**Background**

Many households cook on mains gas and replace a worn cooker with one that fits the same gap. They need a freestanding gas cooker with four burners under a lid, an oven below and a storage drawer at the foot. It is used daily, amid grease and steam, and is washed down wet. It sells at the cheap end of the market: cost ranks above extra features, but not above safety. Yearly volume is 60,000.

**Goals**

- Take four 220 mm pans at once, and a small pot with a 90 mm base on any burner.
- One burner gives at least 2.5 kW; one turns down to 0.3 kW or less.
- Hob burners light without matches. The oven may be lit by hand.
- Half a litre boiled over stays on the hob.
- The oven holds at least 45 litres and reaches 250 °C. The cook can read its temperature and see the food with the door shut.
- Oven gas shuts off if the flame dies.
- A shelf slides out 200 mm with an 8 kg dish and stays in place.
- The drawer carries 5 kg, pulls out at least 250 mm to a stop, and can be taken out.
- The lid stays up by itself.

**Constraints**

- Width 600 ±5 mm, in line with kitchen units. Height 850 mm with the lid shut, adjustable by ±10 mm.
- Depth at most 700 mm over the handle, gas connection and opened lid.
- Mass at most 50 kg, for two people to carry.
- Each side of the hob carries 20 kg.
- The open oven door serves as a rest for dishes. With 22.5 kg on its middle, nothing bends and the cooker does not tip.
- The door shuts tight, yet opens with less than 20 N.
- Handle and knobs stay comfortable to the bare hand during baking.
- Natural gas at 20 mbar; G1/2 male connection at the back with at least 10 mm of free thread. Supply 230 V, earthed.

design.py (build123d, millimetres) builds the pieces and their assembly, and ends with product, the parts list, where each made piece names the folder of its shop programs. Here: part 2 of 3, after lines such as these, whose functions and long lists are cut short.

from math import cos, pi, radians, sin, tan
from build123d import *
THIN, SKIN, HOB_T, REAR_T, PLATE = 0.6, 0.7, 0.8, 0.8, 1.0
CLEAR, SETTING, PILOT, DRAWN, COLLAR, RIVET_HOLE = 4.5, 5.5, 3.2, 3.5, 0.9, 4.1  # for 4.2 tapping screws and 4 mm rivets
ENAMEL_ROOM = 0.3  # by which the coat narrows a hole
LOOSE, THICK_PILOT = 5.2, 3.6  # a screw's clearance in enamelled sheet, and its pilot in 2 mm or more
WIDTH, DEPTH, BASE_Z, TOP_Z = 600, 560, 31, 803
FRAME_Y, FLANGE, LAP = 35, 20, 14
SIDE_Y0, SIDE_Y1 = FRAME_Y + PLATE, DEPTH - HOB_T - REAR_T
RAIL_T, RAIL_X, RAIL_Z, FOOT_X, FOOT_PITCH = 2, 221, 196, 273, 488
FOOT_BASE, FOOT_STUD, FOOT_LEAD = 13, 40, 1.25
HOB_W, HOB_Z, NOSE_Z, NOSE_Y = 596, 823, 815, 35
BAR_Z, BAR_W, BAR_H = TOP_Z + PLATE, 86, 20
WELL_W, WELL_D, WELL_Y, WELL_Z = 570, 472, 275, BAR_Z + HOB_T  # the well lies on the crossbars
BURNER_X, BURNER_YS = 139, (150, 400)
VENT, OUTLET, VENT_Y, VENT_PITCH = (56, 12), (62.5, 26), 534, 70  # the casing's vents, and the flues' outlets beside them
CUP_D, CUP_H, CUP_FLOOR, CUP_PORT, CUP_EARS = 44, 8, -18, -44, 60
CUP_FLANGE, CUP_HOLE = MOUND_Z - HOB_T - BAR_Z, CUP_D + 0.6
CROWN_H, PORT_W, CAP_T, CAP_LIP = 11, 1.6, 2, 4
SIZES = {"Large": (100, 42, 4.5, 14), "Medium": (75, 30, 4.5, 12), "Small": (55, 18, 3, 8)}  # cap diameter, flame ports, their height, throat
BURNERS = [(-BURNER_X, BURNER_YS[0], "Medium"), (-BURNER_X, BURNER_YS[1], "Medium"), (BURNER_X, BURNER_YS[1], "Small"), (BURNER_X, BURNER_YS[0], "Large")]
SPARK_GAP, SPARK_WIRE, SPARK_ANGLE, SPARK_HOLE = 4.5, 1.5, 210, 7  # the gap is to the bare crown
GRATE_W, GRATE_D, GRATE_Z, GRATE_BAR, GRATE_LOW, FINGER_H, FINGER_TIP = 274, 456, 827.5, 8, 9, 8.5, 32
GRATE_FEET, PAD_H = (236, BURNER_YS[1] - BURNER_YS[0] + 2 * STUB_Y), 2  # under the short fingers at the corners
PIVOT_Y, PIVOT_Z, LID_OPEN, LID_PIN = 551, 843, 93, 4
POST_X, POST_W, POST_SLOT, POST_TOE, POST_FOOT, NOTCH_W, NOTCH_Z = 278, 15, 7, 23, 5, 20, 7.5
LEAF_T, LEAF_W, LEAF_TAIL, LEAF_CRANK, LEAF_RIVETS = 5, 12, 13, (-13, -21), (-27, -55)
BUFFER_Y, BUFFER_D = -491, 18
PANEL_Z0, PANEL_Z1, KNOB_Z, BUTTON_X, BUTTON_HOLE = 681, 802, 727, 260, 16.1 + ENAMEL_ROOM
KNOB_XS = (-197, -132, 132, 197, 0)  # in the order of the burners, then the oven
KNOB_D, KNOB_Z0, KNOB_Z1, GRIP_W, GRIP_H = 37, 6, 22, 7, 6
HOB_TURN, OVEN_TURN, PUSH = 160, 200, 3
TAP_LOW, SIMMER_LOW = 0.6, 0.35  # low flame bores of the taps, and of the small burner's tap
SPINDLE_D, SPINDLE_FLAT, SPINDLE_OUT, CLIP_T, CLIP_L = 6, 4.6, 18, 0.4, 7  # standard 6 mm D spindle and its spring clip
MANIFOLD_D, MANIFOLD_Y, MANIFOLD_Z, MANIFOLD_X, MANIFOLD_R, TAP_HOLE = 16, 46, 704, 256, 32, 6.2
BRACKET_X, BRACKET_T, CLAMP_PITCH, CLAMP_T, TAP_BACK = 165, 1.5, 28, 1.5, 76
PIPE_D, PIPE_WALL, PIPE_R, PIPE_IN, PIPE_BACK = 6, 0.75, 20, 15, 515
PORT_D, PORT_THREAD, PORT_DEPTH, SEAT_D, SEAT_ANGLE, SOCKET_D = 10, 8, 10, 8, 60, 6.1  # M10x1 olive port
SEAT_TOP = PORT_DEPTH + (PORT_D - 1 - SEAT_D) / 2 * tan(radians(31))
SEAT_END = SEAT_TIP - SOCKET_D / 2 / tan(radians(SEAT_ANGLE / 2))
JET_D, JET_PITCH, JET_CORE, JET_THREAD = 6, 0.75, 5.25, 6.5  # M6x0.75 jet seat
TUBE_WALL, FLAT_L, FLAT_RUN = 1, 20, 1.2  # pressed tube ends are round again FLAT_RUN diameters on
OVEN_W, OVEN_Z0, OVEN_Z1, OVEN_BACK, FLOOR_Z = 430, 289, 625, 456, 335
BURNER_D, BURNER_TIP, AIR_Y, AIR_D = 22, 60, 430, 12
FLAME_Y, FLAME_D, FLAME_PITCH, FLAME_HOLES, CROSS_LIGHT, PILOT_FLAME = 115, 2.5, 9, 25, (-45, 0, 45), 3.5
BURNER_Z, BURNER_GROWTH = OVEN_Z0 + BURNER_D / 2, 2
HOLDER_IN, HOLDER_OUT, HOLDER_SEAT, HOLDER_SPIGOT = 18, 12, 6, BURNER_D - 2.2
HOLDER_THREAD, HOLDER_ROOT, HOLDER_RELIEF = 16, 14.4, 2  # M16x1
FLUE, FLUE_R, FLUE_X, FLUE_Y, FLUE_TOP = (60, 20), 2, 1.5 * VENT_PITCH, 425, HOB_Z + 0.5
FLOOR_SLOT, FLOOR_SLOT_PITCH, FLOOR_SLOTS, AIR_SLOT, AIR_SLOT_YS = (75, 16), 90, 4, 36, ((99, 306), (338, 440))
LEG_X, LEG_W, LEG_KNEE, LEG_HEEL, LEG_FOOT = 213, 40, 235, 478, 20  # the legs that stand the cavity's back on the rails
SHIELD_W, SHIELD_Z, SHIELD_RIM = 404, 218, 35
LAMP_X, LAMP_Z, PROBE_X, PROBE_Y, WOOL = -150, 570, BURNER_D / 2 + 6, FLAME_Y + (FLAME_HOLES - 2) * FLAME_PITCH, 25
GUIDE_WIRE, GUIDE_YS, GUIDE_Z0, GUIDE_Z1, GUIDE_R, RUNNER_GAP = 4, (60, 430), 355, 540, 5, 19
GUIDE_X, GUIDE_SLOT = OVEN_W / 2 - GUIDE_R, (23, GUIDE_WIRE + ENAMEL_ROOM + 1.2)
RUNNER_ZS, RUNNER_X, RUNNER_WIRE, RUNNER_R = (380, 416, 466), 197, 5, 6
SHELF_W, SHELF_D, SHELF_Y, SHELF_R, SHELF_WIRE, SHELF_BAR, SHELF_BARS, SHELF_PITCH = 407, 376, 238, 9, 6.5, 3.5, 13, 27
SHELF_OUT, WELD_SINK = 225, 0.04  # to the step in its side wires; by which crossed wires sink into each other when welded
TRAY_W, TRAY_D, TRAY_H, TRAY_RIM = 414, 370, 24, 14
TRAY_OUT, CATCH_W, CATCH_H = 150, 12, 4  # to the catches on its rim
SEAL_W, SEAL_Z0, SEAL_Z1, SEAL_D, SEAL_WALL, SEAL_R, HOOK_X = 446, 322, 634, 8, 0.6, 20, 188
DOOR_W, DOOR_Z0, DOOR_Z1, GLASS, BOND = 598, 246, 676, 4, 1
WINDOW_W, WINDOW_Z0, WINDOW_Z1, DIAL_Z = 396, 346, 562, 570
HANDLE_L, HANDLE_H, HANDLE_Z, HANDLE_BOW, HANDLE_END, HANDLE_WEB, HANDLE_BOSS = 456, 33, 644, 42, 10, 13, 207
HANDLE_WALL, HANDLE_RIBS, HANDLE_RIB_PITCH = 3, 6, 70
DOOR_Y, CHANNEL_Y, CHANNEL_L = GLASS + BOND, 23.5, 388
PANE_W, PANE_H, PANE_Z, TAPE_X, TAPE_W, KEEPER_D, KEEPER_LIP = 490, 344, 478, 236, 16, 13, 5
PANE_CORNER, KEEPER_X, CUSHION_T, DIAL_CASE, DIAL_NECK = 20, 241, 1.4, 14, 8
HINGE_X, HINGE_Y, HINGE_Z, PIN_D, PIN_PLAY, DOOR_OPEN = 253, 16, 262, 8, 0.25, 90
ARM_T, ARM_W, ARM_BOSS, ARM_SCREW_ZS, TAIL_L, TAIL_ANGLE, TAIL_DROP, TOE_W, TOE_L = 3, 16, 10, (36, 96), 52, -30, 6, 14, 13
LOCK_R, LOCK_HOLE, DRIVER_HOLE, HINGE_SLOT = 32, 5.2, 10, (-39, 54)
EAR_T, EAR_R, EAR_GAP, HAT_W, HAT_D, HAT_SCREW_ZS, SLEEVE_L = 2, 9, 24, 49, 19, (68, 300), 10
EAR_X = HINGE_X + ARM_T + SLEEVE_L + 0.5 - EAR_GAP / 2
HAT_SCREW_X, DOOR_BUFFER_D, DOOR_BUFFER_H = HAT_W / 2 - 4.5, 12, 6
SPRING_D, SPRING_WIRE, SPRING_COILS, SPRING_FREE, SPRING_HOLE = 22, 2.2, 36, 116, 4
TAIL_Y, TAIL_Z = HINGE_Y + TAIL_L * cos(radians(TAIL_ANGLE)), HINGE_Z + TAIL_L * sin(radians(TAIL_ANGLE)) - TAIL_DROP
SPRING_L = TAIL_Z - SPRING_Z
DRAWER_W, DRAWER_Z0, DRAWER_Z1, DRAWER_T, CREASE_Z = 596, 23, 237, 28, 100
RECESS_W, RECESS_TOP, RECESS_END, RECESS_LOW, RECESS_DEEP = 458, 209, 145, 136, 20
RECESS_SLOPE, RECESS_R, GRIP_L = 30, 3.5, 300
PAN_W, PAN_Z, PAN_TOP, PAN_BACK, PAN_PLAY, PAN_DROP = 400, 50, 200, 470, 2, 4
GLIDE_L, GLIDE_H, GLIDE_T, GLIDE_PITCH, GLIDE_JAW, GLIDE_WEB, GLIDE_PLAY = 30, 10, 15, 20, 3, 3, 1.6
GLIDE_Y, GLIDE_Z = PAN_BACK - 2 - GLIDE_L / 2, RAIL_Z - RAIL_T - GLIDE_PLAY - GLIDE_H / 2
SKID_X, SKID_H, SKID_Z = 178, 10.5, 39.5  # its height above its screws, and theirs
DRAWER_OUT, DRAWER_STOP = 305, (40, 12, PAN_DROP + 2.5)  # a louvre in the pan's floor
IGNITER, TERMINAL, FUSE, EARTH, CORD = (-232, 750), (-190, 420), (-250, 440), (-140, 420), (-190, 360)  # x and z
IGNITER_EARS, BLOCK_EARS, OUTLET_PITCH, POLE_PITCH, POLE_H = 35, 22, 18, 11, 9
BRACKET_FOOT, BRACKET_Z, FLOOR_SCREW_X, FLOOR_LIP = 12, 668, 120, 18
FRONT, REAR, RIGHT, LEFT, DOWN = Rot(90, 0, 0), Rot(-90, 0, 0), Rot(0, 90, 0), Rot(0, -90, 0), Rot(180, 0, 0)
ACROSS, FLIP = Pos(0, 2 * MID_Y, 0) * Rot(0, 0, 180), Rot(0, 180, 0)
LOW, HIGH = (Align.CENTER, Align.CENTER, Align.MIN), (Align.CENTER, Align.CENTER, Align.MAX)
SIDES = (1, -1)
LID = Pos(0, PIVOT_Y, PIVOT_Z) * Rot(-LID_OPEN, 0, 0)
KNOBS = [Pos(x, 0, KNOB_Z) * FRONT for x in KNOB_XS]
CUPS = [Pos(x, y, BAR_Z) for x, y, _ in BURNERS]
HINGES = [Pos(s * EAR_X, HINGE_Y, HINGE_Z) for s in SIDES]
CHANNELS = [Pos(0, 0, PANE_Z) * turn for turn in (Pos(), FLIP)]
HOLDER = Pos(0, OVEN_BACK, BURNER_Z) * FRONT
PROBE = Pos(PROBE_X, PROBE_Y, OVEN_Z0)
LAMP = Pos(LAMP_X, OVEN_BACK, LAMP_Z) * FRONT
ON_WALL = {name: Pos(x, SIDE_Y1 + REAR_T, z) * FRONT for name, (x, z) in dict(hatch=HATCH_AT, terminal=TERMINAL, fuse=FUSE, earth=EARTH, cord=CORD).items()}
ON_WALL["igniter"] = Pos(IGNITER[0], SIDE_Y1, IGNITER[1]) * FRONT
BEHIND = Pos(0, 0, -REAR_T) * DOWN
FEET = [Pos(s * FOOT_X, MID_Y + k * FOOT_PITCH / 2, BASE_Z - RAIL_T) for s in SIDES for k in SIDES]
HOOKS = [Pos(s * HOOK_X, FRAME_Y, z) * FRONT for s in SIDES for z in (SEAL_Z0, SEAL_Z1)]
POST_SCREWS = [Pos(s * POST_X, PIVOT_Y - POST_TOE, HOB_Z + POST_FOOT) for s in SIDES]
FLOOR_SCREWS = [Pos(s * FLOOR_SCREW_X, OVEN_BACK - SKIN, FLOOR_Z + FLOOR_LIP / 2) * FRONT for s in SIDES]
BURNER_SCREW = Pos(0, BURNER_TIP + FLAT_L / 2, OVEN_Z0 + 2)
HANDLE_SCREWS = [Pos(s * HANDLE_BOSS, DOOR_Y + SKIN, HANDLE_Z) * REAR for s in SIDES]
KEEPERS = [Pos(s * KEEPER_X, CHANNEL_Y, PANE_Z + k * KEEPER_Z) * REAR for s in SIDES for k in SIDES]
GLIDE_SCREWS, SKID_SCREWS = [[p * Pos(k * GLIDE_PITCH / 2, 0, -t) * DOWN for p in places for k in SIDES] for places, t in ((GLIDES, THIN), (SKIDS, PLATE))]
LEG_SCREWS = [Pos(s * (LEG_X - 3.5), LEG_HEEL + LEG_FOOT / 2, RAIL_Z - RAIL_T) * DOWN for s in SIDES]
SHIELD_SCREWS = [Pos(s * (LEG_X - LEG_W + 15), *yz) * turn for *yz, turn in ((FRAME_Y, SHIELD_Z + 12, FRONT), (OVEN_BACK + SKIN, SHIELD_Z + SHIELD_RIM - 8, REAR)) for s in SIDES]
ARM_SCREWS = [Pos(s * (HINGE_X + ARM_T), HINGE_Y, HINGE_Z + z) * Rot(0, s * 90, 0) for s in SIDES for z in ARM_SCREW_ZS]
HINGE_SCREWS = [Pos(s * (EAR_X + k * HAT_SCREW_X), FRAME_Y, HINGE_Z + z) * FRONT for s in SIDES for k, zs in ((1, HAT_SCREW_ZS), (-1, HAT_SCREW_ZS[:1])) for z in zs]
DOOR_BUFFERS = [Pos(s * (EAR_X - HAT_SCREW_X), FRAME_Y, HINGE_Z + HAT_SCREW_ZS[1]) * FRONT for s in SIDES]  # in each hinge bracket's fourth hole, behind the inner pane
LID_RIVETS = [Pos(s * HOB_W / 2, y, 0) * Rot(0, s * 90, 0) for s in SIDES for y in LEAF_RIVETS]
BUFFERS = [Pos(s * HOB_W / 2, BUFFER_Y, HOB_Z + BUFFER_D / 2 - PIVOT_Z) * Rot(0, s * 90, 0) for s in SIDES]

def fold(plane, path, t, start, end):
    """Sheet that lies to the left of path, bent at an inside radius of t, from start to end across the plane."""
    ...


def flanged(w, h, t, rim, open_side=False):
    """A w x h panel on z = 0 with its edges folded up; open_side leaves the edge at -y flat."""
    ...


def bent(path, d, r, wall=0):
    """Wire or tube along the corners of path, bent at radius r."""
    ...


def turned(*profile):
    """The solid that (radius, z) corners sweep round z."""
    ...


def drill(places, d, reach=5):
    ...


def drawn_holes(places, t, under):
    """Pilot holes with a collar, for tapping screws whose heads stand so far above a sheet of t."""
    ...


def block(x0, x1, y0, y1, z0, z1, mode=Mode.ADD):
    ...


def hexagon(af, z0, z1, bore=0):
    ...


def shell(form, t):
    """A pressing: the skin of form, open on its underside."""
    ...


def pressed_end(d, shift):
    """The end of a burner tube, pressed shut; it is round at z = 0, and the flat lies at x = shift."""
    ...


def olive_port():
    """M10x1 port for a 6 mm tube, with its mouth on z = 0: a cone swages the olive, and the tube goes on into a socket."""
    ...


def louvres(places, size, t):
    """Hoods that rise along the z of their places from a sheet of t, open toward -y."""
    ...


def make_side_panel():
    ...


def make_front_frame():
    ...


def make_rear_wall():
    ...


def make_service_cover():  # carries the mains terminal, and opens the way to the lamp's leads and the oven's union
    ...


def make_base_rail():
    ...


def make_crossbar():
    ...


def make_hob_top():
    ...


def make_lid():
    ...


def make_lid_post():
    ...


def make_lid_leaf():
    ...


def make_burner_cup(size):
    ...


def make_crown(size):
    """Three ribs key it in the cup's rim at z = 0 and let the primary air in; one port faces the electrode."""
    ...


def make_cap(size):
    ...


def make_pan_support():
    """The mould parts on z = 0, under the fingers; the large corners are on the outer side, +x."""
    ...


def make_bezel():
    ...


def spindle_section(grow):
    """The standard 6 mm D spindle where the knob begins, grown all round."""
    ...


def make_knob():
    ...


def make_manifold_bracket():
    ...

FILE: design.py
def pipe_path(k):
    """Corners of the feed pipe from tap k to its burner."""
    x, start = KNOB_XS[k], TAP_BACK - PIPE_IN
    if not x:
        return [(0, start, KNOB_Z), (0, PIPE_BACK, KNOB_Z), (0, PIPE_BACK, BURNER_Z), (0, OVEN_BACK + HOLDER_OUT - PIPE_IN, BURNER_Z)]
    bx, by, _ = BURNERS[k]
    past = [(bx * 0.65, BURNER_YS[0], KNOB_Z)] * (by > BURNER_YS[0])  # round the front burner's pipe
    return [(x, start, KNOB_Z), (x, TAP_BACK + 30, KNOB_Z), *past, (bx, by, KNOB_Z), (bx, by, BAR_Z + CUP_PORT + PIPE_IN)]


def make_pipe(k):
    return bent(pipe_path(k), PIPE_D, PIPE_R, PIPE_WALL)


def make_jet_holder():
    r, m, root = HOLDER_SPIGOT / 2, HOLDER_THREAD / 2, HOLDER_ROOT / 2
    with BuildPart() as holder:
        add(turned((0, -HOLDER_OUT), (root, -HOLDER_OUT), (m, m - root - HOLDER_OUT), (m, -HOLDER_RELIEF), (root, -HOLDER_RELIEF), (root, 0), (r, 0),
                   (r, HOLDER_IN - 1), (r - 1, HOLDER_IN), (0, HOLDER_IN)))
        add(hexagon(BURNER_D, 0, HOLDER_SEAT))  # one flat lies on the cavity's bottom
        drill([Pos()], JET_CORE, 20)
        drill([Pos(0, 0, HOLDER_IN)], JET_D, JET_THREAD)
        add(Pos(0, 0, -HOLDER_OUT) * DOWN * olive_port(), mode=Mode.SUBTRACT)
    return holder.part


def make_oven_burner():
    y0, y1 = BURNER_TIP + FLAT_L + FLAT_RUN * BURNER_D, OVEN_BACK - HOLDER_SEAT - BURNER_GROWTH
    with BuildPart() as burner:
        with BuildSketch(Plane((0, y0, BURNER_Z), z_dir=(0, 1, 0))):
            Circle(BURNER_D / 2)
            Circle(BURNER_D / 2 - TUBE_WALL, mode=Mode.SUBTRACT)
        extrude(amount=y1 - y0)
        add(Plane((0, y0, BURNER_Z), (0, 0, -1), (0, -1, 0)) * pressed_end(BURNER_D, BURNER_D / 2 - TUBE_WALL))
        drill([Pos(0, FLAME_Y + k * FLAME_PITCH, BURNER_Z) * RIGHT for k in range(FLAME_HOLES)], FLAME_D, BURNER_D)
        drill([Pos(0, FLAME_Y, BURNER_Z) * Rot(0, a, 0) * Pos(0, 0, BURNER_D / 2) for a in CROSS_LIGHT], FLAME_D)  # carry the match's flame to both rows
        drill([Pos(0, PROBE_Y, BURNER_Z) * RIGHT], PILOT_FLAME, BURNER_D)  # keeps the thermocouple hot on the low flame
        drill([Pos(0, AIR_Y, BURNER_Z)], AIR_D, BURNER_D)  # primary air
        drill([BURNER_SCREW], CLEAR)
    return burner.part


# ---- Oven

def flue_slope():
    return (VENT_Y - FLUE_Y) / (FLUE_TOP - OVEN_Z1 - SKIN)


def make_cavity_wrapper():
    x, top, low = OVEN_W / 2 + SKIN, OVEN_Z1 + SKIN, OVEN_Z0 - LAP
    with BuildPart() as wrapper:
        add(fold(Plane.XZ, [(x, low), (x, top), (-x, top), (-x, low)], SKIN, SIDE_Y0 + 2, OVEN_BACK + LAP))
        add(fold(Plane.YZ, [(SIDE_Y0, top + LAP), (SIDE_Y0, OVEN_Z1), (60, OVEN_Z1)], SKIN, 3 - x, x - 3))
        lap = fold(Plane.XY, [(x - SKIN, 60), (x - SKIN, SIDE_Y0), (x + LAP, SIDE_Y0)], SKIN, low, top - 3)
        add([lap, lap.mirror(Plane.YZ)])
        with BuildSketch(Plane.XY.offset(top)), Locations((0, FLUE_Y)), GridLocations(2 * FLUE_X, 0, 2, 1):
            RectangleRounded(FLUE[0] - 3, FLUE[1], 2)
        extrude(amount=-2, mode=Mode.SUBTRACT)
        with BuildSketch(Plane.YZ), Locations(*[(y, z + (GUIDE_SLOT[0] - GUIDE_WIRE) / 2 - 0.1) for y in GUIDE_YS for z in (GUIDE_Z0, GUIDE_Z1)]):
            SlotOverall(*GUIDE_SLOT, rotation=90)  # the guides hook in here
        extrude(amount=WIDTH, both=True, mode=Mode.SUBTRACT)
        drill(HOOKS[1::2], PILOT)
    return wrapper.part

def make_cavity_bottom():
    with BuildPart() as bottom:
        with Locations(Pos(0, (SIDE_Y0 + OVEN_BACK) / 2, OVEN_Z0) * DOWN):
            add(flanged(OVEN_W, OVEN_BACK - SIDE_Y0, SKIN, LAP))
        with BuildSketch(Plane.XY.offset(OVEN_Z0)):
            for y0, y1 in AIR_SLOT_YS:  # they let air in under the burner
                with Locations((0, (y0 + y1) / 2)):
                    RectangleRounded(AIR_SLOT, y1 - y0, 10)
        extrude(amount=-2, mode=Mode.SUBTRACT)
        drill([PROBE], 8.1 + ENAMEL_ROOM)
        drawn_holes([BURNER_SCREW], SKIN, 2)
    return bottom.part


def make_cavity_back():
    low = OVEN_Z0 - LAP
    with BuildPart() as back:
        with Locations(Pos(0, OVEN_BACK, (low + OVEN_Z1) / 2) * REAR * Rot(0, 0, 180)):
            add(flanged(OVEN_W, OVEN_Z1 - low, SKIN, LAP, open_side=True))
        path = [(OVEN_BACK, low + 10), (OVEN_BACK, LEG_KNEE), (LEG_HEEL, RAIL_Z), (LEG_HEEL + LEG_FOOT, RAIL_Z)]
        leg = fold(Plane.YZ, path, SKIN, LEG_X - LEG_W, LEG_X)
        add([leg, leg.mirror(Plane.YZ)])
        drawn_holes(LEG_SCREWS, SKIN, RAIL_T)
        drill(SHIELD_SCREWS[2:], LOOSE)
        drill([HOLDER], HOLDER_THREAD + 0.1 + ENAMEL_ROOM)
        drill([LAMP], 35.5 + ENAMEL_ROOM)
        drawn_holes(FLOOR_SCREWS, SKIN, SKIN)
    return back.part


def make_heat_shield():  # a tray between the burner and the drawer
    with BuildPart() as shield:
        with Locations((0, (SIDE_Y0 + OVEN_BACK) / 2, SHIELD_Z)):
            add(flanged(SHIELD_W, OVEN_BACK - SIDE_Y0, THIN, SHIELD_RIM))
        drawn_holes(SHIELD_SCREWS[:2], THIN, PLATE)
        drawn_holes(SHIELD_SCREWS[2:], THIN, SKIN)
    return shield.part


def make_flue():
    with BuildPart() as flue:
        with BuildSketch(Plane((0, FLUE_Y, OVEN_Z1 + SKIN), (1, 0, 0), (0, flue_slope(), 1))):
            RectangleRounded(*FLUE, FLUE_R)
            offset(amount=-TUBE_WALL, mode=Mode.SUBTRACT)
        extrude(amount=300, both=True)
        block(-WIDTH, WIDTH, 0, DEPTH, OVEN_Z1 + SKIN, FLUE_TOP, Mode.INTERSECT)
    return flue.part


def make_oven_floor():
    x, z = OVEN_W / 2 - 4, FLOOR_Z - SKIN
    with BuildPart() as floor:
        add(fold(Plane.YZ, [(FRAME_Y - 1.5, z - 7), (FRAME_Y - 1.5, z), (OVEN_BACK, z), (OVEN_BACK, z + FLOOR_LIP)], SKIN, 2 - x, x - 2))
        add(fold(Plane.XZ, [(x, z - 12), (x, FLOOR_Z), (-x, FLOOR_Z), (-x, z - 12)], SKIN, SIDE_Y0 + 4, OVEN_BACK - 4))
        with BuildSketch(Plane.XY.offset(FLOOR_Z)):
            with Locations((0, (SIDE_Y0 + OVEN_BACK) / 2)), GridLocations(2 * x - 40, FLOOR_SLOT_PITCH, 2, FLOOR_SLOTS):
                SlotOverall(*FLOOR_SLOT, rotation=90)
            with Locations((0, FLAME_Y - 10)):
                Circle(12)  # for the match
        extrude(amount=-2, mode=Mode.SUBTRACT)
        drill(FLOOR_SCREWS, LOOSE)
    return floor.part


GUIDE_PATH = [(2 * GUIDE_R, 0, GUIDE_Z1 - 12), (2 * GUIDE_R, 0, GUIDE_Z1), (0, 0, GUIDE_Z1), (0, 0, GUIDE_Z0), (12, 0, GUIDE_Z0)]
RUNNER_Y = (GUIDE_YS[1] - GUIDE_YS[0] + GUIDE_WIRE + RUNNER_WIRE) / 2 - WELD_SINK
RUNNER_PATH = [(OVEN_W / 2 - 0.5, -RUNNER_Y, 0), (RUNNER_X, -RUNNER_Y, 0), (RUNNER_X, RUNNER_Y, 0), (OVEN_W / 2 - 0.5, RUNNER_Y, 0)]
SHELF_STEP = sum(GUIDE_YS) / 2 - RUNNER_Y + SHELF_OUT - SHELF_Y + SHELF_R * tan(pi / 8) - 0.5
SHELF_SIDE = [(sum(GUIDE_YS) / 2 + RUNNER_Y - RUNNER_WIRE / 2 - 1.3 - SHELF_Y, -SHELF_WIRE), (SHELF_STEP + SHELF_WIRE, -SHELF_WIRE), (SHELF_STEP, 0), (-SHELF_D / 2, 0)]
SHELF_PATH = [(s * SHELF_W / 2, y, z) for s in SIDES for y, z in SHELF_SIDE[::s]]


def make_guide_post():
    return bent(GUIDE_PATH, GUIDE_WIRE, GUIDE_R)


def make_runner():  # its legs cross the posts and bear on the wall; one carries a shelf, the next keeps it from tipping
    return bent(RUNNER_PATH, RUNNER_WIRE, RUNNER_R)


def make_shelf_frame():  # its side wires step down outside the runners, which guide them; the steps stop on the runners' front legs until the shelf is lifted
    return bent(SHELF_PATH, SHELF_WIRE, SHELF_R)


def make_shelf_rod():  # lies across the side wires at the back, and rides on the runners
    with BuildPart() as rod:
        Cylinder(SHELF_WIRE / 2, SHELF_W + SHELF_WIRE, rotation=(0, 90, 0))
    return rod.part


def make_shelf_bar():
    with BuildPart() as bar:
        Cylinder(SHELF_BAR / 2, SHELF_D + SHELF_WIRE, rotation=(90, 0, 0))
    return bar.part


def tray_form():
    """Upside down, as it is pressed."""
    with BuildPart() as form:
        with BuildSketch():
            RectangleRounded(TRAY_W, TRAY_D, 30)
        extrude(amount=-5)
        with BuildSketch():
            RectangleRounded(TRAY_W - 2 * TRAY_RIM, TRAY_D - 2 * TRAY_RIM, 30)
        extrude(amount=TRAY_H, taper=20)
        fillet(form.edges(Select.LAST).group_by(Axis.Z)[0] + form.edges(Select.LAST).group_by(Axis.Z)[-1], 5)
    return form.part


def make_tray():  # catches folded from its rim meet the runners' front legs until it is lifted
    x, y = TRAY_W / 2, SHELF_Y - sum(GUIDE_YS) / 2 + RUNNER_Y - RUNNER_WIRE / 2 - TRAY_OUT
    with BuildPart() as tray:
        add(tray_form())
        offset(amount=-SKIN, openings=tray.faces().filter_by(lambda f: f.center().Z < -1))
        for s in SIDES:  # reliefs beside the catches
            block(s * (x - 1) - 2, s * (x - 1) + 2, y - CATCH_W - 1, y + 1, -1, 1, Mode.SUBTRACT)
        catch = fold(Plane.XZ, [(x - 5, -SKIN), (x, -SKIN), (x, CATCH_H)], SKIN, y - CATCH_W, y)
        add([catch, catch.mirror(Plane.YZ)])
    return tray.part


# ---- Door

def make_door_panel():  # backs the outer pane and frames its window
    h = DOOR_Z1 - DOOR_Z0 - 2
    with BuildPart() as panel:
        with Locations(Pos(0, DOOR_Y, (DOOR_Z0 + DOOR_Z1) / 2) * REAR * Rot(0, 0, 180)):
            add(flanged(DOOR_W - 1, h, SKIN, 23, open_side=True))
        with BuildSketch(Plane.YZ):  # the rims' corners swing clear of the frame
            Polygon((20, DOOR_Z0), (30, DOOR_Z0), (30, DOOR_Z0 + 12), align=None)
        extrude(amount=WIDTH, both=True, mode=Mode.SUBTRACT)
        with BuildSketch(Plane.XZ), Locations((0, (WINDOW_Z0 + WINDOW_Z1) / 2)):
            RectangleRounded(WINDOW_W, WINDOW_Z1 - WINDOW_Z0, 4)
        extrude(amount=-10, mode=Mode.SUBTRACT)
        drill(HANDLE_SCREWS, LOOSE)
        drill([p * Pos(0, 0, DOOR_W / 2 - HINGE_X - ARM_T) for p in ARM_SCREWS], DRIVER_HOLE)
    return panel.part


def make_door_channel():
    x, y = HINGE_X - PLATE, DOOR_Y + SKIN
    with BuildPart() as channel:
        add(fold(Plane.XY, [(x - 28, CHANNEL_Y - PLATE), (x, CHANNEL_Y - PLATE), (x, y), (x + 16, y)], PLATE, -CHANNEL_L / 2, CHANNEL_L / 2))
        drawn_holes([CHANNELS[k // 2].inverse() * place for k, place in enumerate(ARM_SCREWS)], PLATE, ARM_T)
        drawn_holes([CHANNELS[0].inverse() * place for place in KEEPERS[:2]], PLATE, 0)
    return channel.part


def make_hinge_arm():
    with BuildPart() as arm:
        with BuildSketch(Plane.YZ) as outline:
            for length, angle in ((ARM_SCREW_ZS[1] + 2, 90), (TAIL_L, TAIL_ANGLE)):
                with Locations(Rot(0, 0, angle) * Pos(length / 2, 0)):
                    SlotCenterToCenter(length, ARM_W)
            with Locations((TAIL_Y - HINGE_Y, TAIL_Z - HINGE_Z + TAIL_DROP - TOE_L / 2)):  # toe for the spring's hook and the stop
                SlotCenterToCenter(TOE_L, TOE_W, rotation=90)
            Circle(ARM_BOSS)
            fillet(outline.vertices().filter_by(lambda v: abs(Vector(v).length - ARM_BOSS) < 0.01 and v.Y), 4)
            with Locations((0, ARM_SCREW_ZS[1] + ARM_W / 2)):  # a fork, in which the door hangs by its slackened upper screw
                SlotCenterToCenter(ARM_W, CLEAR, rotation=90, mode=Mode.SUBTRACT)
            with PolarLocations(LOCK_R, 1, TAIL_ANGLE):  # a pin put in here holds the arm open while the door is off
                Circle(LOCK_HOLE / 2, mode=Mode.SUBTRACT)
        extrude(amount=ARM_T / 2, both=True)
        drill([RIGHT], PIN_D + PIN_PLAY)
        drill([Pos(0, 0, ARM_SCREW_ZS[0]) * RIGHT], CLEAR)
        drill([Pos(0, TAIL_Y - HINGE_Y, TAIL_Z - HINGE_Z) * RIGHT], SPRING_HOLE)
    return arm.part


def make_hinge_bracket():  # a hat section behind the frame; its webs reach through it as ears
    x, y0, y1 = EAR_GAP / 2, SIDE_Y0 - HINGE_Y, SIDE_Y0 - HINGE_Y + HAT_D - EAR_T
    stop = TAIL_Y - HINGE_Y + TOE_W / 2  # the arm's toe meets the lower edge of the back when the door lies flat
    hat, flat = [(-HAT_W / 2, y0), (-x, y0), (-x, y1), (x, y1), (x, y0), (HAT_W / 2, y0)], (y0 + 2 * EAR_T + 0.5, y1 - EAR_T - 0.5)
    with BuildPart() as bracket:
        add(fold(Plane.XY, hat, EAR_T, HAT_SCREW_ZS[0] - 10, HAT_SCREW_ZS[1] + 10))
        add(fold(Plane.XY, [(-x, flat[0]), *hat[2:4], (x, flat[0])], EAR_T, stop, HAT_SCREW_ZS[0]))
        with BuildSketch(*[Plane.YZ.offset(s * (x + EAR_T / 2)) for s in SIDES]) as ear:
            Polygon((-EAR_R, -EAR_R), (flat[1], -EAR_R), (flat[1], stop + 10), (flat[0], stop + 10), (y0, stop), (y0, EAR_R), (-EAR_R, EAR_R), align=None)
            fillet(ear.vertices().filter_by_position(Axis.Y, -EAR_R, EAR_R), EAR_R - 1)
        extrude(amount=EAR_T / 2, both=True)
        drill([RIGHT], PIN_D + PIN_PLAY, HAT_W)
        drill([HINGES[0].inverse() * place for place in HINGE_SCREWS + DOOR_BUFFERS], THICK_PILOT)
    return bracket.part


PIN_GRIP, PIN_L, PIN_HEAD, PIN_GROOVE = EAR_GAP + 2 * EAR_T + 0.6, 33, (12, 2.5), (7, 0.95)  # groove for a DIN 6799 7 clip


def make_hinge_pin():
    r, g = PIN_D / 2, PIN_GROOVE[0] / 2
    with BuildPart() as pin:
        add(turned((0, PIN_HEAD[1]), (PIN_HEAD[0] / 2, PIN_HEAD[1]), (PIN_HEAD[0] / 2, 0), (r, 0), (r, -PIN_GRIP), (g, -PIN_GRIP),
                   (g, -PIN_GRIP - PIN_GROOVE[1]), (r, -PIN_GRIP - PIN_GROOVE[1]), (r, 0.5 - PIN_L), (r - 0.5, -PIN_L), (0, -PIN_L)))
        fillet(pin.edges().group_by(Axis.Z)[-1], 0.5)
    return pin.part


def make_door_spring():
    with BuildPart() as spring:
        Cylinder(SPRING_D / 2, SPRING_L, align=LOW)
        Cylinder(SPRING_D / 2 - SPRING_WIRE, SPRING_L, align=LOW, mode=Mode.SUBTRACT)
    return spring.part


def handle_bow(wall=0):
    """All that lies inside the handle's bowed front, top and ends, less wall."""
    x = HANDLE_L / 2
    with BuildPart() as bow:
        with BuildSketch():
            RectangleRounded(HANDLE_L - 2 * wall, HANDLE_H - 2 * wall, 4 - wall)
        extrude(amount=HANDLE_BOW, taper=1)
        with BuildSketch(Plane.XZ):
            with BuildLine():
                ThreePointArc((-x, HANDLE_END - wall), (0, HANDLE_BOW - wall), (x, HANDLE_END - wall))
                Polyline((x, HANDLE_END - wall), (x, 0), (-x, 0), (-x, HANDLE_END - wall))
            make_face()
        extrude(amount=HANDLE_H, both=True, mode=Mode.INTERSECT)
        fillet(bow.faces().sort_by(Axis.Z)[-1].edges(), 3.6 - wall)
    return bow.part


def handle_gap():
    """The room for the fingers."""
    with BuildPart() as gap:
        with BuildSketch(Plane.XZ):
            with BuildLine():
                ThreePointArc((15 - HANDLE_BOSS, 0), (0, HANDLE_BOW - HANDLE_WEB), (HANDLE_BOSS - 15, 0))
                Line((15 - HANDLE_BOSS, 0), (HANDLE_BOSS - 15, 0))
            make_face()
        extrude(amount=2 * HANDLE_H, both=True)
    return gap.part


def make_handle():
    bosses = [(s * HANDLE_BOSS, 0, -DOOR_Y) for s in SIDES]
    with BuildPart() as hollow:
        add(handle_bow(HANDLE_WALL))
        with BuildSketch(), GridLocations(HANDLE_RIB_PITCH, 0, HANDLE_RIBS, 1):
            Rectangle(1.2, HANDLE_H)  # ribs
        extrude(amount=HANDLE_BOW, taper=-0.5, mode=Mode.SUBTRACT)
        with Locations(*bosses):
            Cone(4.3, 4.7, 25, align=LOW, mode=Mode.SUBTRACT)
    with BuildPart() as handle:
        add(handle_bow())
        add([hollow.part, handle_gap()], mode=Mode.SUBTRACT)
        with Locations(*bosses):  # they pass through the pane and bear on the door panel
            Cone(4.3, 4.3 + 0.4 * DOOR_Y / 25, DOOR_Y, align=LOW)
            Cone(1.75, 1.58, 18, align=LOW, mode=Mode.SUBTRACT)
    return handle.part


def make_pane_keeper():
    r, h = KEEPER_D / 2, BOND + GLASS
    return turned((CLEAR / 2, 0), (r - 0.2, 0), (r, h), (r + KEEPER_LIP, h), (r + KEEPER_LIP - 0.1, h + 2), (4.5, h + 2), (4.3, 2.5), (CLEAR / 2, 2.5))


# ---- Drawer

def drawer_form():
    x, r = RECESS_W / 2, 12
    with BuildPart() as form:
        with BuildSketch(), Locations((0, (DRAWER_Z0 + DRAWER_Z1) / 2)):
            RectangleRounded(DRAWER_W, DRAWER_Z1 - DRAWER_Z0, 5)
        extrude(amount=-DRAWER_T)
        with BuildSketch(Plane.YZ) as crease:  # the foot of the front leans back
            Polygon((DRAWER_Z0, -5), (CREASE_Z, 0), (DRAWER_Z1, 0), (DRAWER_Z1, 5), (DRAWER_Z0, 5), align=None)
            fillet(crease.vertices().sort_by_distance((CREASE_Z, 0))[0], 100)
        extrude(amount=WIDTH, both=True, mode=Mode.SUBTRACT)
        fillet([e for e in form.edges() if e.bounding_box().min.Z > -6 and e.length < DRAWER_W - 1], 3)
        with BuildSketch() as grip:
            with BuildLine():
                ThreePointArc((-x, RECESS_END), (0, RECESS_LOW), (x, RECESS_END))
                Polyline((x, RECESS_END), (x, RECESS_TOP), (-x, RECESS_TOP), (-x, RECESS_END))
            make_face()
            fillet(grip.vertices(), r + 4)
        extrude(amount=-RECESS_DEEP, taper=RECESS_SLOPE, mode=Mode.SUBTRACT)
        fillet(form.edges(Select.LAST).group_by(Axis.Z)[0] + form.edges(Select.LAST).group_by(Axis.Z)[-1], RECESS_R)
    return form.part


def grip_slot():
    """Seen from above: it opens the recess's top wall, so that fingers hook behind the turned-in edge."""
    with BuildSketch() as slot, Locations((-RECESS_DEEP / 2, 0)):
        RectangleRounded(RECESS_DEEP - 5, GRIP_L, 4)
    return slot.sketch


def make_drawer_front():
    with BuildPart() as front:
        add(shell(drawer_form(), SKIN))
        extrude(Plane.ZX.offset(RECESS_TOP + 2) * grip_slot(), -RECESS_DEEP, mode=Mode.SUBTRACT)
    return front.part


def drawer_stop():
    return Pos(0, SIDE_Y0 + DRAWER_OUT + DRAWER_STOP[1] / 2, PAN_Z + THIN) * FLIP


def drawer_pan_folded():
    x, y, rim = PAN_W / 2, RECESS_DEEP + SKIN, PAN_W / 2 + GLIDE_T
    with BuildPart() as pan:
        add(fold(Plane.XZ, [(-rim, PAN_TOP), (-x, PAN_TOP), (-x, PAN_Z), (x, PAN_Z), (x, PAN_TOP), (rim, PAN_TOP)], THIN, y + 1.5, PAN_BACK - 1.5))
        add(fold(Plane.YZ, [(y, PAN_Z + LAP), (y, PAN_Z), (PAN_BACK, PAN_Z), (PAN_BACK, PAN_TOP - 2)], THIN, 1.5 - x, x - 1.5))
        tab = fold(Plane.XY, [(x - 18, y), (x, y), (x, y + 20)], THIN, RECESS_END + 16, RECESS_TOP - 15)  # welded behind the front's recess
        add([tab, tab.mirror(Plane.YZ)])
        for s in SIDES:  # wings that meet the frame when the drawer is shut
            block(s * RAIL_X - 8, s * RAIL_X + 8, y + 1.5, FRAME_Y, PAN_TOP, PAN_TOP + THIN)
        drill(GLIDE_SCREWS, CLEAR)
    return pan.part


def make_drawer_pan():  # its stop meets the frame's sill, and passes it when the drawer's front is lifted
    with BuildPart() as pan:
        add(drawer_pan_folded())
        louvres([drawer_stop()], DRAWER_STOP, THIN)
    return pan.part


def screw_block(top):
    """A cored block that two screws draw against z = 0; it reaches so far above them."""
    h = top + GLIDE_H / 2
    with BuildPart() as part:
        with BuildSketch(), Locations((0, top - h / 2)):
            RectangleRounded(GLIDE_L, h, 4)
        extrude(amount=GLIDE_T, taper=0.6)
        with BuildSketch():
            with Locations((0, top - h / 2)):
                RectangleRounded(GLIDE_L - 4.6, h - 4.6, 1.7)
            with GridLocations(GLIDE_PITCH, 0, 2, 1):  # screw bosses
                Circle(4.4, mode=Mode.SUBTRACT)
        extrude(amount=GLIDE_T - 2.5, taper=1, mode=Mode.SUBTRACT)
        with GridLocations(GLIDE_PITCH, 0, 2, 1):
            Cone(1.75, 1.6, GLIDE_T - 1.5, align=LOW, mode=Mode.SUBTRACT)
    return part.part


def make_glide():  # its jaws embrace the rail's flange: the upper carries the drawer, the lower keeps it from tipping
    jaw = RAIL_Z - GLIDE_Z
    with BuildPart() as glide:
        add(screw_block(GLIDE_H / 2))
        with BuildSketch(), Locations((0, jaw + GLIDE_JAW)):
            RectangleRounded(GLIDE_L - 7, jaw + GLIDE_JAW - GLIDE_H / 2 + 1, 1, align=(Align.CENTER, Align.MAX))
        extrude(amount=GLIDE_WEB, taper=0.6)
        with BuildSketch(Plane.XY.offset(GLIDE_WEB)), Locations((0, jaw)):
            RectangleRounded(GLIDE_L - 8, GLIDE_JAW - 0.2, 1, align=(Align.CENTER, Align.MIN))
        extrude(amount=GLIDE_T - GLIDE_WEB, taper=0.6)
    return glide.part


def make_skid():  # the drawer's floor slides on it, behind the frame's sill
    return screw_block(SKID_H)

# ---- Bought parts

def make_screw(length, d=4.2, pointed=True):  # its cross recess is left out
    tip = (0.8 * d, 0.4) if pointed else (0.5, d / 2 - 0.5)
    with BuildPart() as screw:
        add(turned((0, 3.1), (4, 3.1), (4, 0), (d / 2, 0), (d / 2, tip[0] - length), (tip[1], -length), (0, -length)))
        fillet(screw.edges().group_by(Axis.Z)[-1], 1.5)
    return screw.part

def make_rivet(grip):
    with BuildPart() as rivet:
        with BuildSketch(Plane.XZ):
            with BuildLine():
                Polyline((3.5, 0), (2, 0), (2, -grip), (3.5, -grip))
                TangentArc((0, 2.4), (3.5, 0), tangent=(1, 0))
                TangentArc((0, -grip - 2.4), (3.5, -grip), tangent=(1, 0))
                Line((0, 2.4), (0, -grip - 2.4))
            make_face()
        revolve()
    return rivet.part


def make_clip():
    with BuildPart() as clip:
        with BuildSketch():
            Circle(7)
            Circle(PIN_GROOVE[0] / 2, mode=Mode.SUBTRACT)
            Rectangle(10, 5.8, align=(Align.MIN, Align.CENTER), mode=Mode.SUBTRACT)
        extrude(amount=0.9)
    return clip.part


def make_sleeve():
    return turned((4.2, 0), (6, 0), (6, SLEEVE_L), (4.2, SLEEVE_L))


def make_flange_nut():  # its teeth are left out
    with BuildPart() as nut:
        add([hexagon(7, 0, 4.6, 4), turned((2, 0), (5, 0), (5, 0.8), (2, 2))])
    return nut.part


def make_knob_clip():
    flat, r = SPINDLE_FLAT - SPINDLE_D / 2, SPINDLE_D / 2 + CLIP_T
    with BuildPart() as clip:
        extrude(spindle_section(CLIP_T) - spindle_section(0), CLIP_L)
        block(-r, 0, -0.6, 0.6, 0, SPINDLE_OUT, Mode.SUBTRACT)  # gap between the strip's ends
        block(flat - 0.25, flat, -1.5, 1.5, KNOB_Z0 + 2, KNOB_Z0 + 5)  # leaf that presses on the spindle's flat
        for s in SIDES:  # barbs that bite into the hub
            block(-0.7, 0.7, s * r - 0.25, s * r + 0.25, KNOB_Z0 + 3, KNOB_Z0 + 4)
    return clip.part


def make_tap_body(safety):
    """Plug tap on the spindle's axis, with a saddle for 16 mm tube; the oven's carries the flame failure magnet."""
    drop = MANIFOLD_Z - KNOB_Z
    with BuildPart() as body:
        add(turned((0, -26), (6, -26), (6, -30), (10, -30), (10, -60), (7.5, -62), (7.5, -TAP_BACK), (0, -TAP_BACK)))
        block(-8, 8, drop + 1, drop + 7, -MANIFOLD_Y - 19, -MANIFOLD_Y + 19)
        block(-8, 8, drop + 1, 0, -MANIFOLD_Y - 9, -MANIFOLD_Y + 9)
        drill([Pos(0, drop, -MANIFOLD_Y) * RIGHT], MANIFOLD_D, 10)
        with Locations(Pos(0, drop, -MANIFOLD_Y) * REAR):
            Cylinder(6.4, 10, align=LOW, mode=Mode.SUBTRACT)  # seat of the seal
            with Locations((0, 0, 6.5)):
                Cylinder(3, 4, align=LOW)  # spigot
            Cylinder(2, -drop, align=LOW, mode=Mode.SUBTRACT)
            drill([Pos(0, k * CLAMP_PITCH / 2, 4) for k in SIDES], 4, 3)
            if safety:
                add(turned((0, 30), (8, 30), (8, 52), (6, 52), (6, 60), (4, 60), (4, 53), (0, 53)))
        add(turned((0, 0), (3.05, 0), (3.05, -36), (5.05, -36), (5.05, -56 - PUSH), (2.25, -56 - PUSH), (2.25, -TAP_BACK), (0, -TAP_BACK)), mode=Mode.SUBTRACT)
        add(Pos(0, 0, -TAP_BACK) * DOWN * olive_port(), mode=Mode.SUBTRACT)
    return body.part


def make_tap_plug(turn, low):
    """Full flame at 90 degrees; from that port a groove tapers round the plug, to the area of a bore of low at the end of the turn."""
    end, deep, shallow = turn - 24, 2, pi / 4 * low  # the body's inlet reaches 24 degrees to each side

    def at(angle, depth):
        return Vector(0, depth - 5).rotate(Axis.Z, -angle)

    with BuildPart() as plug:
        add(turned((0, SPINDLE_OUT), (SPINDLE_D / 2, SPINDLE_OUT), (SPINDLE_D / 2, -36), (5, -36), (5, -56), (2.25, -56), (2.25, -43), (0, -43)))
        block(SPINDLE_FLAT - SPINDLE_D / 2, 5, -5, 5, 4, SPINDLE_OUT, Mode.SUBTRACT)
        with Locations(Pos(0, 0, -MANIFOLD_Y) * Rot(0, 0, -90) * FRONT):
            Cylinder(2, 6, align=LOW, mode=Mode.SUBTRACT)
        with BuildSketch(Plane.XY.offset(-MANIFOLD_Y)):
            with BuildLine():
                ThreePointArc(at(90, deep), at((90 + end) / 2, (deep + shallow) / 2), at(end, shallow))
                Polyline(at(end, shallow), at(turn, -0.2), at((90 + turn) / 2, -5), at(90, -1), at(90, deep))
            make_face()
        extrude(amount=low / 2, both=True, mode=Mode.SUBTRACT)
    return plug.part


def make_tap_seal():
    with BuildPart() as seal:
        add(turned((3, 4), (5.5, 4), (5.5, 10), (3, 10)))
        drill([RIGHT], MANIFOLD_D - 1, 10)
    return seal.part


def make_tap_clamp():
    with BuildPart() as clamp:
        with BuildSketch(Plane.YZ):
            Circle(MANIFOLD_D / 2 + CLAMP_T)
            with Locations((0, -1)):
                Rectangle(CLAMP_PITCH + 10, CLAMP_T, align=(Align.CENTER, Align.MAX))
                Rectangle(50, 20, align=(Align.CENTER, Align.MIN), mode=Mode.SUBTRACT)
            Circle(MANIFOLD_D / 2, mode=Mode.SUBTRACT)
        extrude(amount=7, both=True)
        drill([Pos(0, k * CLAMP_PITCH / 2) for k in SIDES], CLEAR)
    return clamp.part


def make_olive_nut():
    with BuildPart() as nut:
        add(turned((3, 2), (5, 2), (5, -7.5), (SEAT_D / 2, -7.5), (SEAT_D / 2, -SEAT_TOP), (SOCKET_D / 2, -SEAT_END), (3, -SEAT_END)))
        add(hexagon(12, 2, 7, PIPE_D))
    return nut.part


def make_jet(bore):
    with BuildPart() as jet:
        add([hexagon(7, 0, 2.5), turned((0, -4.5), (JET_D / 2, -4.5), (JET_D / 2, 2.5), (2.1, 3.5), (0, 3.5))])
        add(turned((0, -4.5), (1.5, -4.5), (1.5, 0.5), (bore / 2, 1.6), (bore / 2, 3.5), (0, 3.5)), mode=Mode.SUBTRACT)
    return jet.part


def make_thermocouple():
    with BuildPart() as probe:
        add([hexagon(10, -SKIN - 4, -SKIN), turned((0, -10), (2, -10), (2, -SKIN), (4, -SKIN), (4, 8), (1.5, 10), (1.5, 16), (0, 17))])
    return probe.part


def make_union():
    return turned((0, 53), (4, 53), (4, 61), (5, 61), (5, 66), (0, 66))


def make_electrode():
    return turned((SPARK_WIRE / 2, -19), (3, -19), (3, 0), (4.5, 0), (4.5, CUP_FLANGE), (3, CUP_FLANGE), (3, 10), (2, 11), (SPARK_WIRE / 2, 11))


def make_electrode_wire():
    return turned((0, -25), (1.2, -25), (1.2, -19), (SPARK_WIRE / 2, -19), (SPARK_WIRE / 2, 13), (0, 13.5))


def make_lamp_housing():  # for a 35.5 mm hole
    with BuildPart() as housing:
        add(turned((23, 0), (23, 1), (15.95, 1), (15.95, -25), (11, -25), (11, -26), (16.95, -26), (16.95, 0)))
        for s in SIDES:  # springs that snap behind the wall
            with BuildSketch(Plane.XZ):
                Polygon(*[(s * u, v) for u, v in ((16.75, -1.2), (16.75, -14), (19.75, -3))][::s], align=None)
            extrude(amount=5, both=True)
    return housing.part


def make_lamp_holder():  # E14
    with BuildPart() as holder:
        add(turned((0, -52), (14, -52), (14, -26), (10.9, -26), (10.9, -20), (7.8, -20), (7.8, -29.5), (7.1, -29.5), (7.1, -47), (0, -47)))
        with Locations((-6, 0, -52), (6, 0, -52)):
            Box(0.8, 6.3, 8, align=HIGH)
    return holder.part


def make_lamp_bulb():
    with BuildPart() as bulb:
        add(turned((0, -47), (2.4, -47), (2.4, -45.5), (5.2, -42), (6.95, -42), (6.95, -19.5), (12.5, -12), (12.5, 10), (0, 10)))
        fillet(bulb.edges().group_by(Axis.Z)[-1], 12.4)
    return bulb.part


def make_lamp_cover():
    with BuildPart() as cover:
        add(turned((0, 22), (16.75, 22), (16.75, 5), (21, 5), (21, 1), (15.75, 1), (15.75, -8), (13.35, -8), (13.35, 15), (9.75, 18.6), (0, 18.6)))
        fillet(cover.edges().group_by(Axis.Z)[-1], 6)
    return cover.part


def make_button_body():
    with BuildPart() as body:
        add(turned((0, -3), (6.1, -3), (6.1, 2), (8.2, 2), (9, 1.2), (9, 0), (8, 0), (8, -15), (7, -15), (7, -26), (0, -26)))
        with Locations((-4, 0, -26), (4, 0, -26)):
            Box(0.5, 2.8, 7, align=HIGH)
    return body.part


def make_button_cap():
    with BuildPart() as cap:
        add(turned((0, -0.5), (6, -0.5), (6, 5), (0, 5)))
        fillet(cap.edges().group_by(Axis.Z)[-1], 1.5)
    return cap.part


def make_igniter():
    with BuildPart() as igniter:
        block(-42, 42, -15, 15, 0, 26)
        fillet(igniter.edges().filter_by(Axis.Z), 3)
        with Locations((0, 0, 26)), GridLocations(OUTLET_PITCH, 0, 4, 1):
            Cylinder(4, 10, align=LOW)  # high-tension outlets
        with Locations((-8, -15, 13), (8, -15, 13)):
            Box(6.3, 16, 0.8)  # mains tabs
        drill([Pos(s * IGNITER_EARS, 0) for s in SIDES], 3.4, 11)
    return igniter.part


def make_terminal_block():
    with BuildPart() as body:
        block(-28, 28, -11, 11, 0, 16)
        drill([Pos(s * BLOCK_EARS, 0) for s in SIDES], 3.4, 11)
        for d, reach in ((5, 8), (3.6, 11)):
            drill([Pos(k * POLE_PITCH, 0, POLE_H) * FRONT for k in (-1, 0, 1)], d, reach)
    return body.part


def make_terminal():
    return turned((1.4, -8), (2.5, -8), (2.5, 8), (1.4, 8))


def make_cord_bush():
    with BuildPart() as bush:
        add(turned((3.4, 0), (5.9, 0), (5.9, -REAR_T - 0.1), (6.5, -REAR_T - 0.1), (5.1, -9.6), (3.4, -9.6)))
        Box(20, 10.6, 20, mode=Mode.INTERSECT)  # its flats keep the cord from twisting
        add(turned((3.4, 0), (7.5, 0), (7.5, 6.4), (3.4, 6.4)))
        Box(20, 13.2, 20, mode=Mode.INTERSECT)
        Box(20, 0.3, 10, align=HIGH, mode=Mode.SUBTRACT)  # split between its halves
    return bush.part


def make_fuse_holder():
    with BuildPart() as holder:
        add(turned((0, 9), (5.5, 9), (5.5, 3), (7.5, 3), (7.5, 0), (6, 0), (6, -10), (5, -10), (5, -26), (0, -26)))
        with Locations((-3, 0, -26), (3, 0, -26)):
            Box(0.5, 4.8, 7, align=HIGH)
    return holder.part


def make_plug():
    with BuildPart() as plug:
        add(turned((0, 0), (18.4, 0), (18.4, 17.5), (19.75, 17.5), (19.75, 21.5), (9, 38), (6, 38), (4.5, 62), (0, 62)))
        with GridLocations(19, 0, 2, 1):
            Cylinder(2.4, 19, align=HIGH)
    return plug.part


def make_foot_stud():
    return turned((0, 3 - FOOT_BASE), (4, 3 - FOOT_BASE), (4, FOOT_STUD), (0, FOOT_STUD))


def make_foot_base():
    with BuildPart() as base:
        add([turned((0, -FOOT_BASE), (15, -FOOT_BASE), (15, -9), (13, -8), (10.8, -8), (8, -6), (0, -6)), hexagon(14, -6, 0)])
        add(make_foot_stud(), mode=Mode.SUBTRACT)
    return base.part


def make_rivet_nut():  # the collar that setting folds behind the sheet is left out
    return turned((4.5, -1.5), (8, -1.5), (8, 0), (5.5, 0), (5.5, 13), (4, 13), (4, 5), (4.5, 5))


def make_lid_buffer():
    with BuildPart() as buffer:
        add(turned((0, 3), (3.5, 3), (3.5, 0), (2, 0), (2, -SKIN), (BUFFER_D / 2, -SKIN), (BUFFER_D / 2, -8.5), (0, -8.5)))
        fillet(buffer.edges().group_by(Axis.Z)[-1], 2.5)
    return buffer.part


def make_door_buffer():  # catches the inner pane when the springs throw the door shut
    r, stem, grip = DOOR_BUFFER_D / 2, THICK_PILOT / 2, PLATE + ENAMEL_ROOM + EAR_T
    with BuildPart() as buffer:
        add(turned((0, DOOR_BUFFER_H), (r, DOOR_BUFFER_H), (r, 0), (stem, 0), (stem, -grip), (stem + 0.6, -grip), (1, -grip - 4), (0, -grip - 4)))
        fillet(buffer.edges().group_by(Axis.Z)[-1], 1)
    return buffer.part


def make_lid_pin():
    return turned((1.2, -8), (LID_PIN / 2, -8), (LID_PIN / 2, 8), (1.2, 8))


def make_pad():
    return turned((0, 0), (4, 0), (3.4, -PAD_H), (0, -PAD_H))


def make_pane(w, h, holes, d, corner=0):
    with BuildPart() as pane:
        with BuildSketch() as outline:
            Rectangle(w, h)
            if corner:
                chamfer(outline.vertices(), corner)
            fillet(outline.vertices(), 2)
        extrude(amount=-GLASS)
        drill(holes, d)
    return pane.part


def make_tape(length, t=BOND):
    with BuildPart() as tape:
        Box(TAPE_W, t, length - 4)
    return tape.part


def make_door_seal():  # a thin-walled tube, its ends meeting at the bottom
    x, y, z = SEAL_W / 2, (SEAL_Z1 - SEAL_Z0) / 2, SEAL_D / 2
    with BuildPart() as seal:
        add(bent([(0.5, -y, z), (x, -y, z), (x, y, z), (-x, y, z), (-x, -y, z), (-0.5, -y, z)], SEAL_D, SEAL_R, SEAL_WALL))
        with GridLocations(2 * HOOK_X, 2 * y, 2, 2):
            add(turned((0, 0.5), (1.5, 0.5), (1.5, -1.8), (2.2, -1.8), (1, -4), (0, -4)))
    return seal.part


def make_wool():
    x, top, back = OVEN_W / 2 + SKIN, OVEN_Z1 + SKIN, OVEN_BACK + LAP
    with BuildPart() as wool:
        block(-x - WOOL, x + WOOL, SIDE_Y0 + 3, back + WOOL, OVEN_Z0 - LAP, top + WOOL)
        block(-x, x, 0, back, 0, top, Mode.SUBTRACT)
        drill([LAMP, HOLDER], 50, 60)
        for s in SIDES:
            block(s * EAR_X - HAT_W / 2, s * EAR_X + HAT_W / 2, 0, SIDE_Y0 + HAT_D, 0, TOP_Z, Mode.SUBTRACT)
            block(s * FLUE_X - 32, s * FLUE_X + 32, FLUE_Y - 14, FLUE_Y + 28, top - 1, top + WOOL, Mode.SUBTRACT)
        for y in GUIDE_YS:  # where it gives way to the guides' hooks
            block(-x - 9, x + 9, y - 4, y + 4, GUIDE_Z0 - 5, GUIDE_Z1 + 20, Mode.SUBTRACT)
    return wool.part


def make_thermometer():  # its case bears on the inner pane at z = 0; the stem, with the bimetal in it, stands in the oven
    neck = DIAL_NECK / 2
    with BuildPart() as dial:
        add(turned((0, DIAL_CASE), (11, DIAL_CASE), (11, 0), (neck, 0), (neck, -11), (2.5, -11), (2.5, -40), (0, -41)))
        with BuildSketch(Plane.XY.offset(DIAL_CASE)):
            Circle(23)
            Circle(20.5, mode=Mode.SUBTRACT)
            Rectangle(44, 10, align=(Align.CENTER, Align.MIN))
            with PolarLocations(26, 7, 210, 140):
                Rectangle(8, 2)  # ticks
        extrude(amount=-0.8)
        with Locations(Pos(0, 0, DIAL_CASE) * Rot(0, 0, 205)):
            Box(28, 1.5, 0.5, align=(Align.MIN, Align.CENTER, Align.MIN))  # pointer
    return dial.part


def make_dial_washer():
    return turned((DIAL_NECK / 2, -GLASS), (8, -GLASS), (8, -GLASS - 1), (DIAL_NECK / 2, -GLASS - 1))


if __name__ == "__main__":
    side, rail, bar, leaf, post = make_side_panel(), make_base_rail(), make_crossbar(), make_lid_leaf(), make_lid_post()
    support, bezel, knob, flue = make_pan_support(), make_bezel(), make_knob(), make_flue()
    cups, crowns, caps = [{size: make(size) for size in SIZES} for make in (make_burner_cup, make_crown, make_cap)]
    guide, runner, shelf_bar, bracket = make_guide_post(), make_runner(), make_shelf_bar(), make_manifold_bracket()
    channel, arm, ear, pin, spring = make_door_channel(), make_hinge_arm(), make_hinge_bracket(), make_hinge_pin(), make_door_spring()
    keeper, glide, screw, long_screw, clamp_screw = make_pane_keeper(), make_glide(), make_screw(9.5), make_screw(13), make_screw(10, 4, False)
    tap, tap_plug, tap_seal, clamp, nut = make_tap_body(False), make_tap_plug(HOB_TURN, TAP_LOW), make_tap_seal(), make_tap_clamp(), make_olive_nut()
    flange_nut, knob_clip, skid = make_flange_nut(), make_knob_clip(), make_skid()

    CROWN, CAP = Pos(0, 0, CUP_H), Pos(0, 0, CUP_H + CROWN_H)
    JET_SEATS = [p * Pos(0, 0, CUP_FLOOR) for p in CUPS] + [HOLDER * Pos(0, 0, HOLDER_IN)]
    SADDLES = [Pos(x, MANIFOLD_Y, MANIFOLD_Z) for x in KNOB_XS]
    PORTS = [p * Pos(0, 0, -TAP_BACK) * DOWN for p in KNOBS] + [p * Pos(0, 0, CUP_PORT) * DOWN for p in CUPS] + [HOLDER * Pos(0, 0, -HOLDER_OUT) * DOWN]
    SUPPORTS = [Pos(s * BURNER_X, WELL_Y, GRATE_Z) * Rot(0, 0, 90 - s * 90) for s in SIDES]
    PADS = [p * foot * Pos(0, 0, WELL_Z + PAD_H - GRATE_Z) for p in SUPPORTS for foot in GridLocations(*GRATE_FEET, 2, 2)]
    SHELF = Pos(0, SHELF_Y, RUNNER_ZS[1] + (RUNNER_WIRE + SHELF_WIRE) / 2)
    PINS = [p * Rot(0, -s * 90, 0) * Pos(0, 0, EAR_GAP / 2 + EAR_T) for p, s in zip(HINGES, SIDES)]
    PLATES = [p * Pos(0, 0, -POST_FOOT - HOB_T) for p in POST_SCREWS]
    FUSE_HOLDER = ON_WALL["fuse"] * BEHIND
    PLUG = Pos(CORD[0] + 150, DEPTH + 60, 19.75) * LEFT

    assembly = Compound(children=[
        *[turn * side for turn in (Pos(), ACROSS)],  # Side panel
        make_front_frame(),  # Front frame-1
        make_rear_wall(),  # Rear wall-1
        make_service_cover(),  # Service cover-1
        *[turn * rail for turn in (Pos(), ACROSS)],  # Base rail

        *[Pos(0, y, BAR_Z) * bar for y in BURNER_YS],  # Crossbar
        *[p * make_rivet_nut() for p in FEET],  # Rivet nut

        *[p * Pos(0, 0, RAIL_T - BASE_Z + FOOT_BASE) * make_foot_stud() for p in FEET],  # Foot stud
        *[p * Pos(0, 0, RAIL_T - BASE_Z + FOOT_BASE) * make_foot_base() for p in FEET],  # Foot base
        make_hob_top(),  # Hob top-1
        LID * make_lid(),  # Lid-1
        *[LID * turn * leaf for turn in (Pos(), FLIP)],  # Lid leaf
        *[LID * p * make_rivet(SKIN + LEAF_T) for p in LID_RIVETS],  # Lid rivet
        *[LID * p * make_lid_buffer() for p in BUFFERS],  # Lid buffer
        *[Pos(s * POST_X, PIVOT_Y, HOB_Z) * post for s in SIDES],  # Lid post

        *[Pos(s * POST_X, PIVOT_Y, PIVOT_Z) * RIGHT * make_lid_pin() for s in SIDES],  # Lid pin
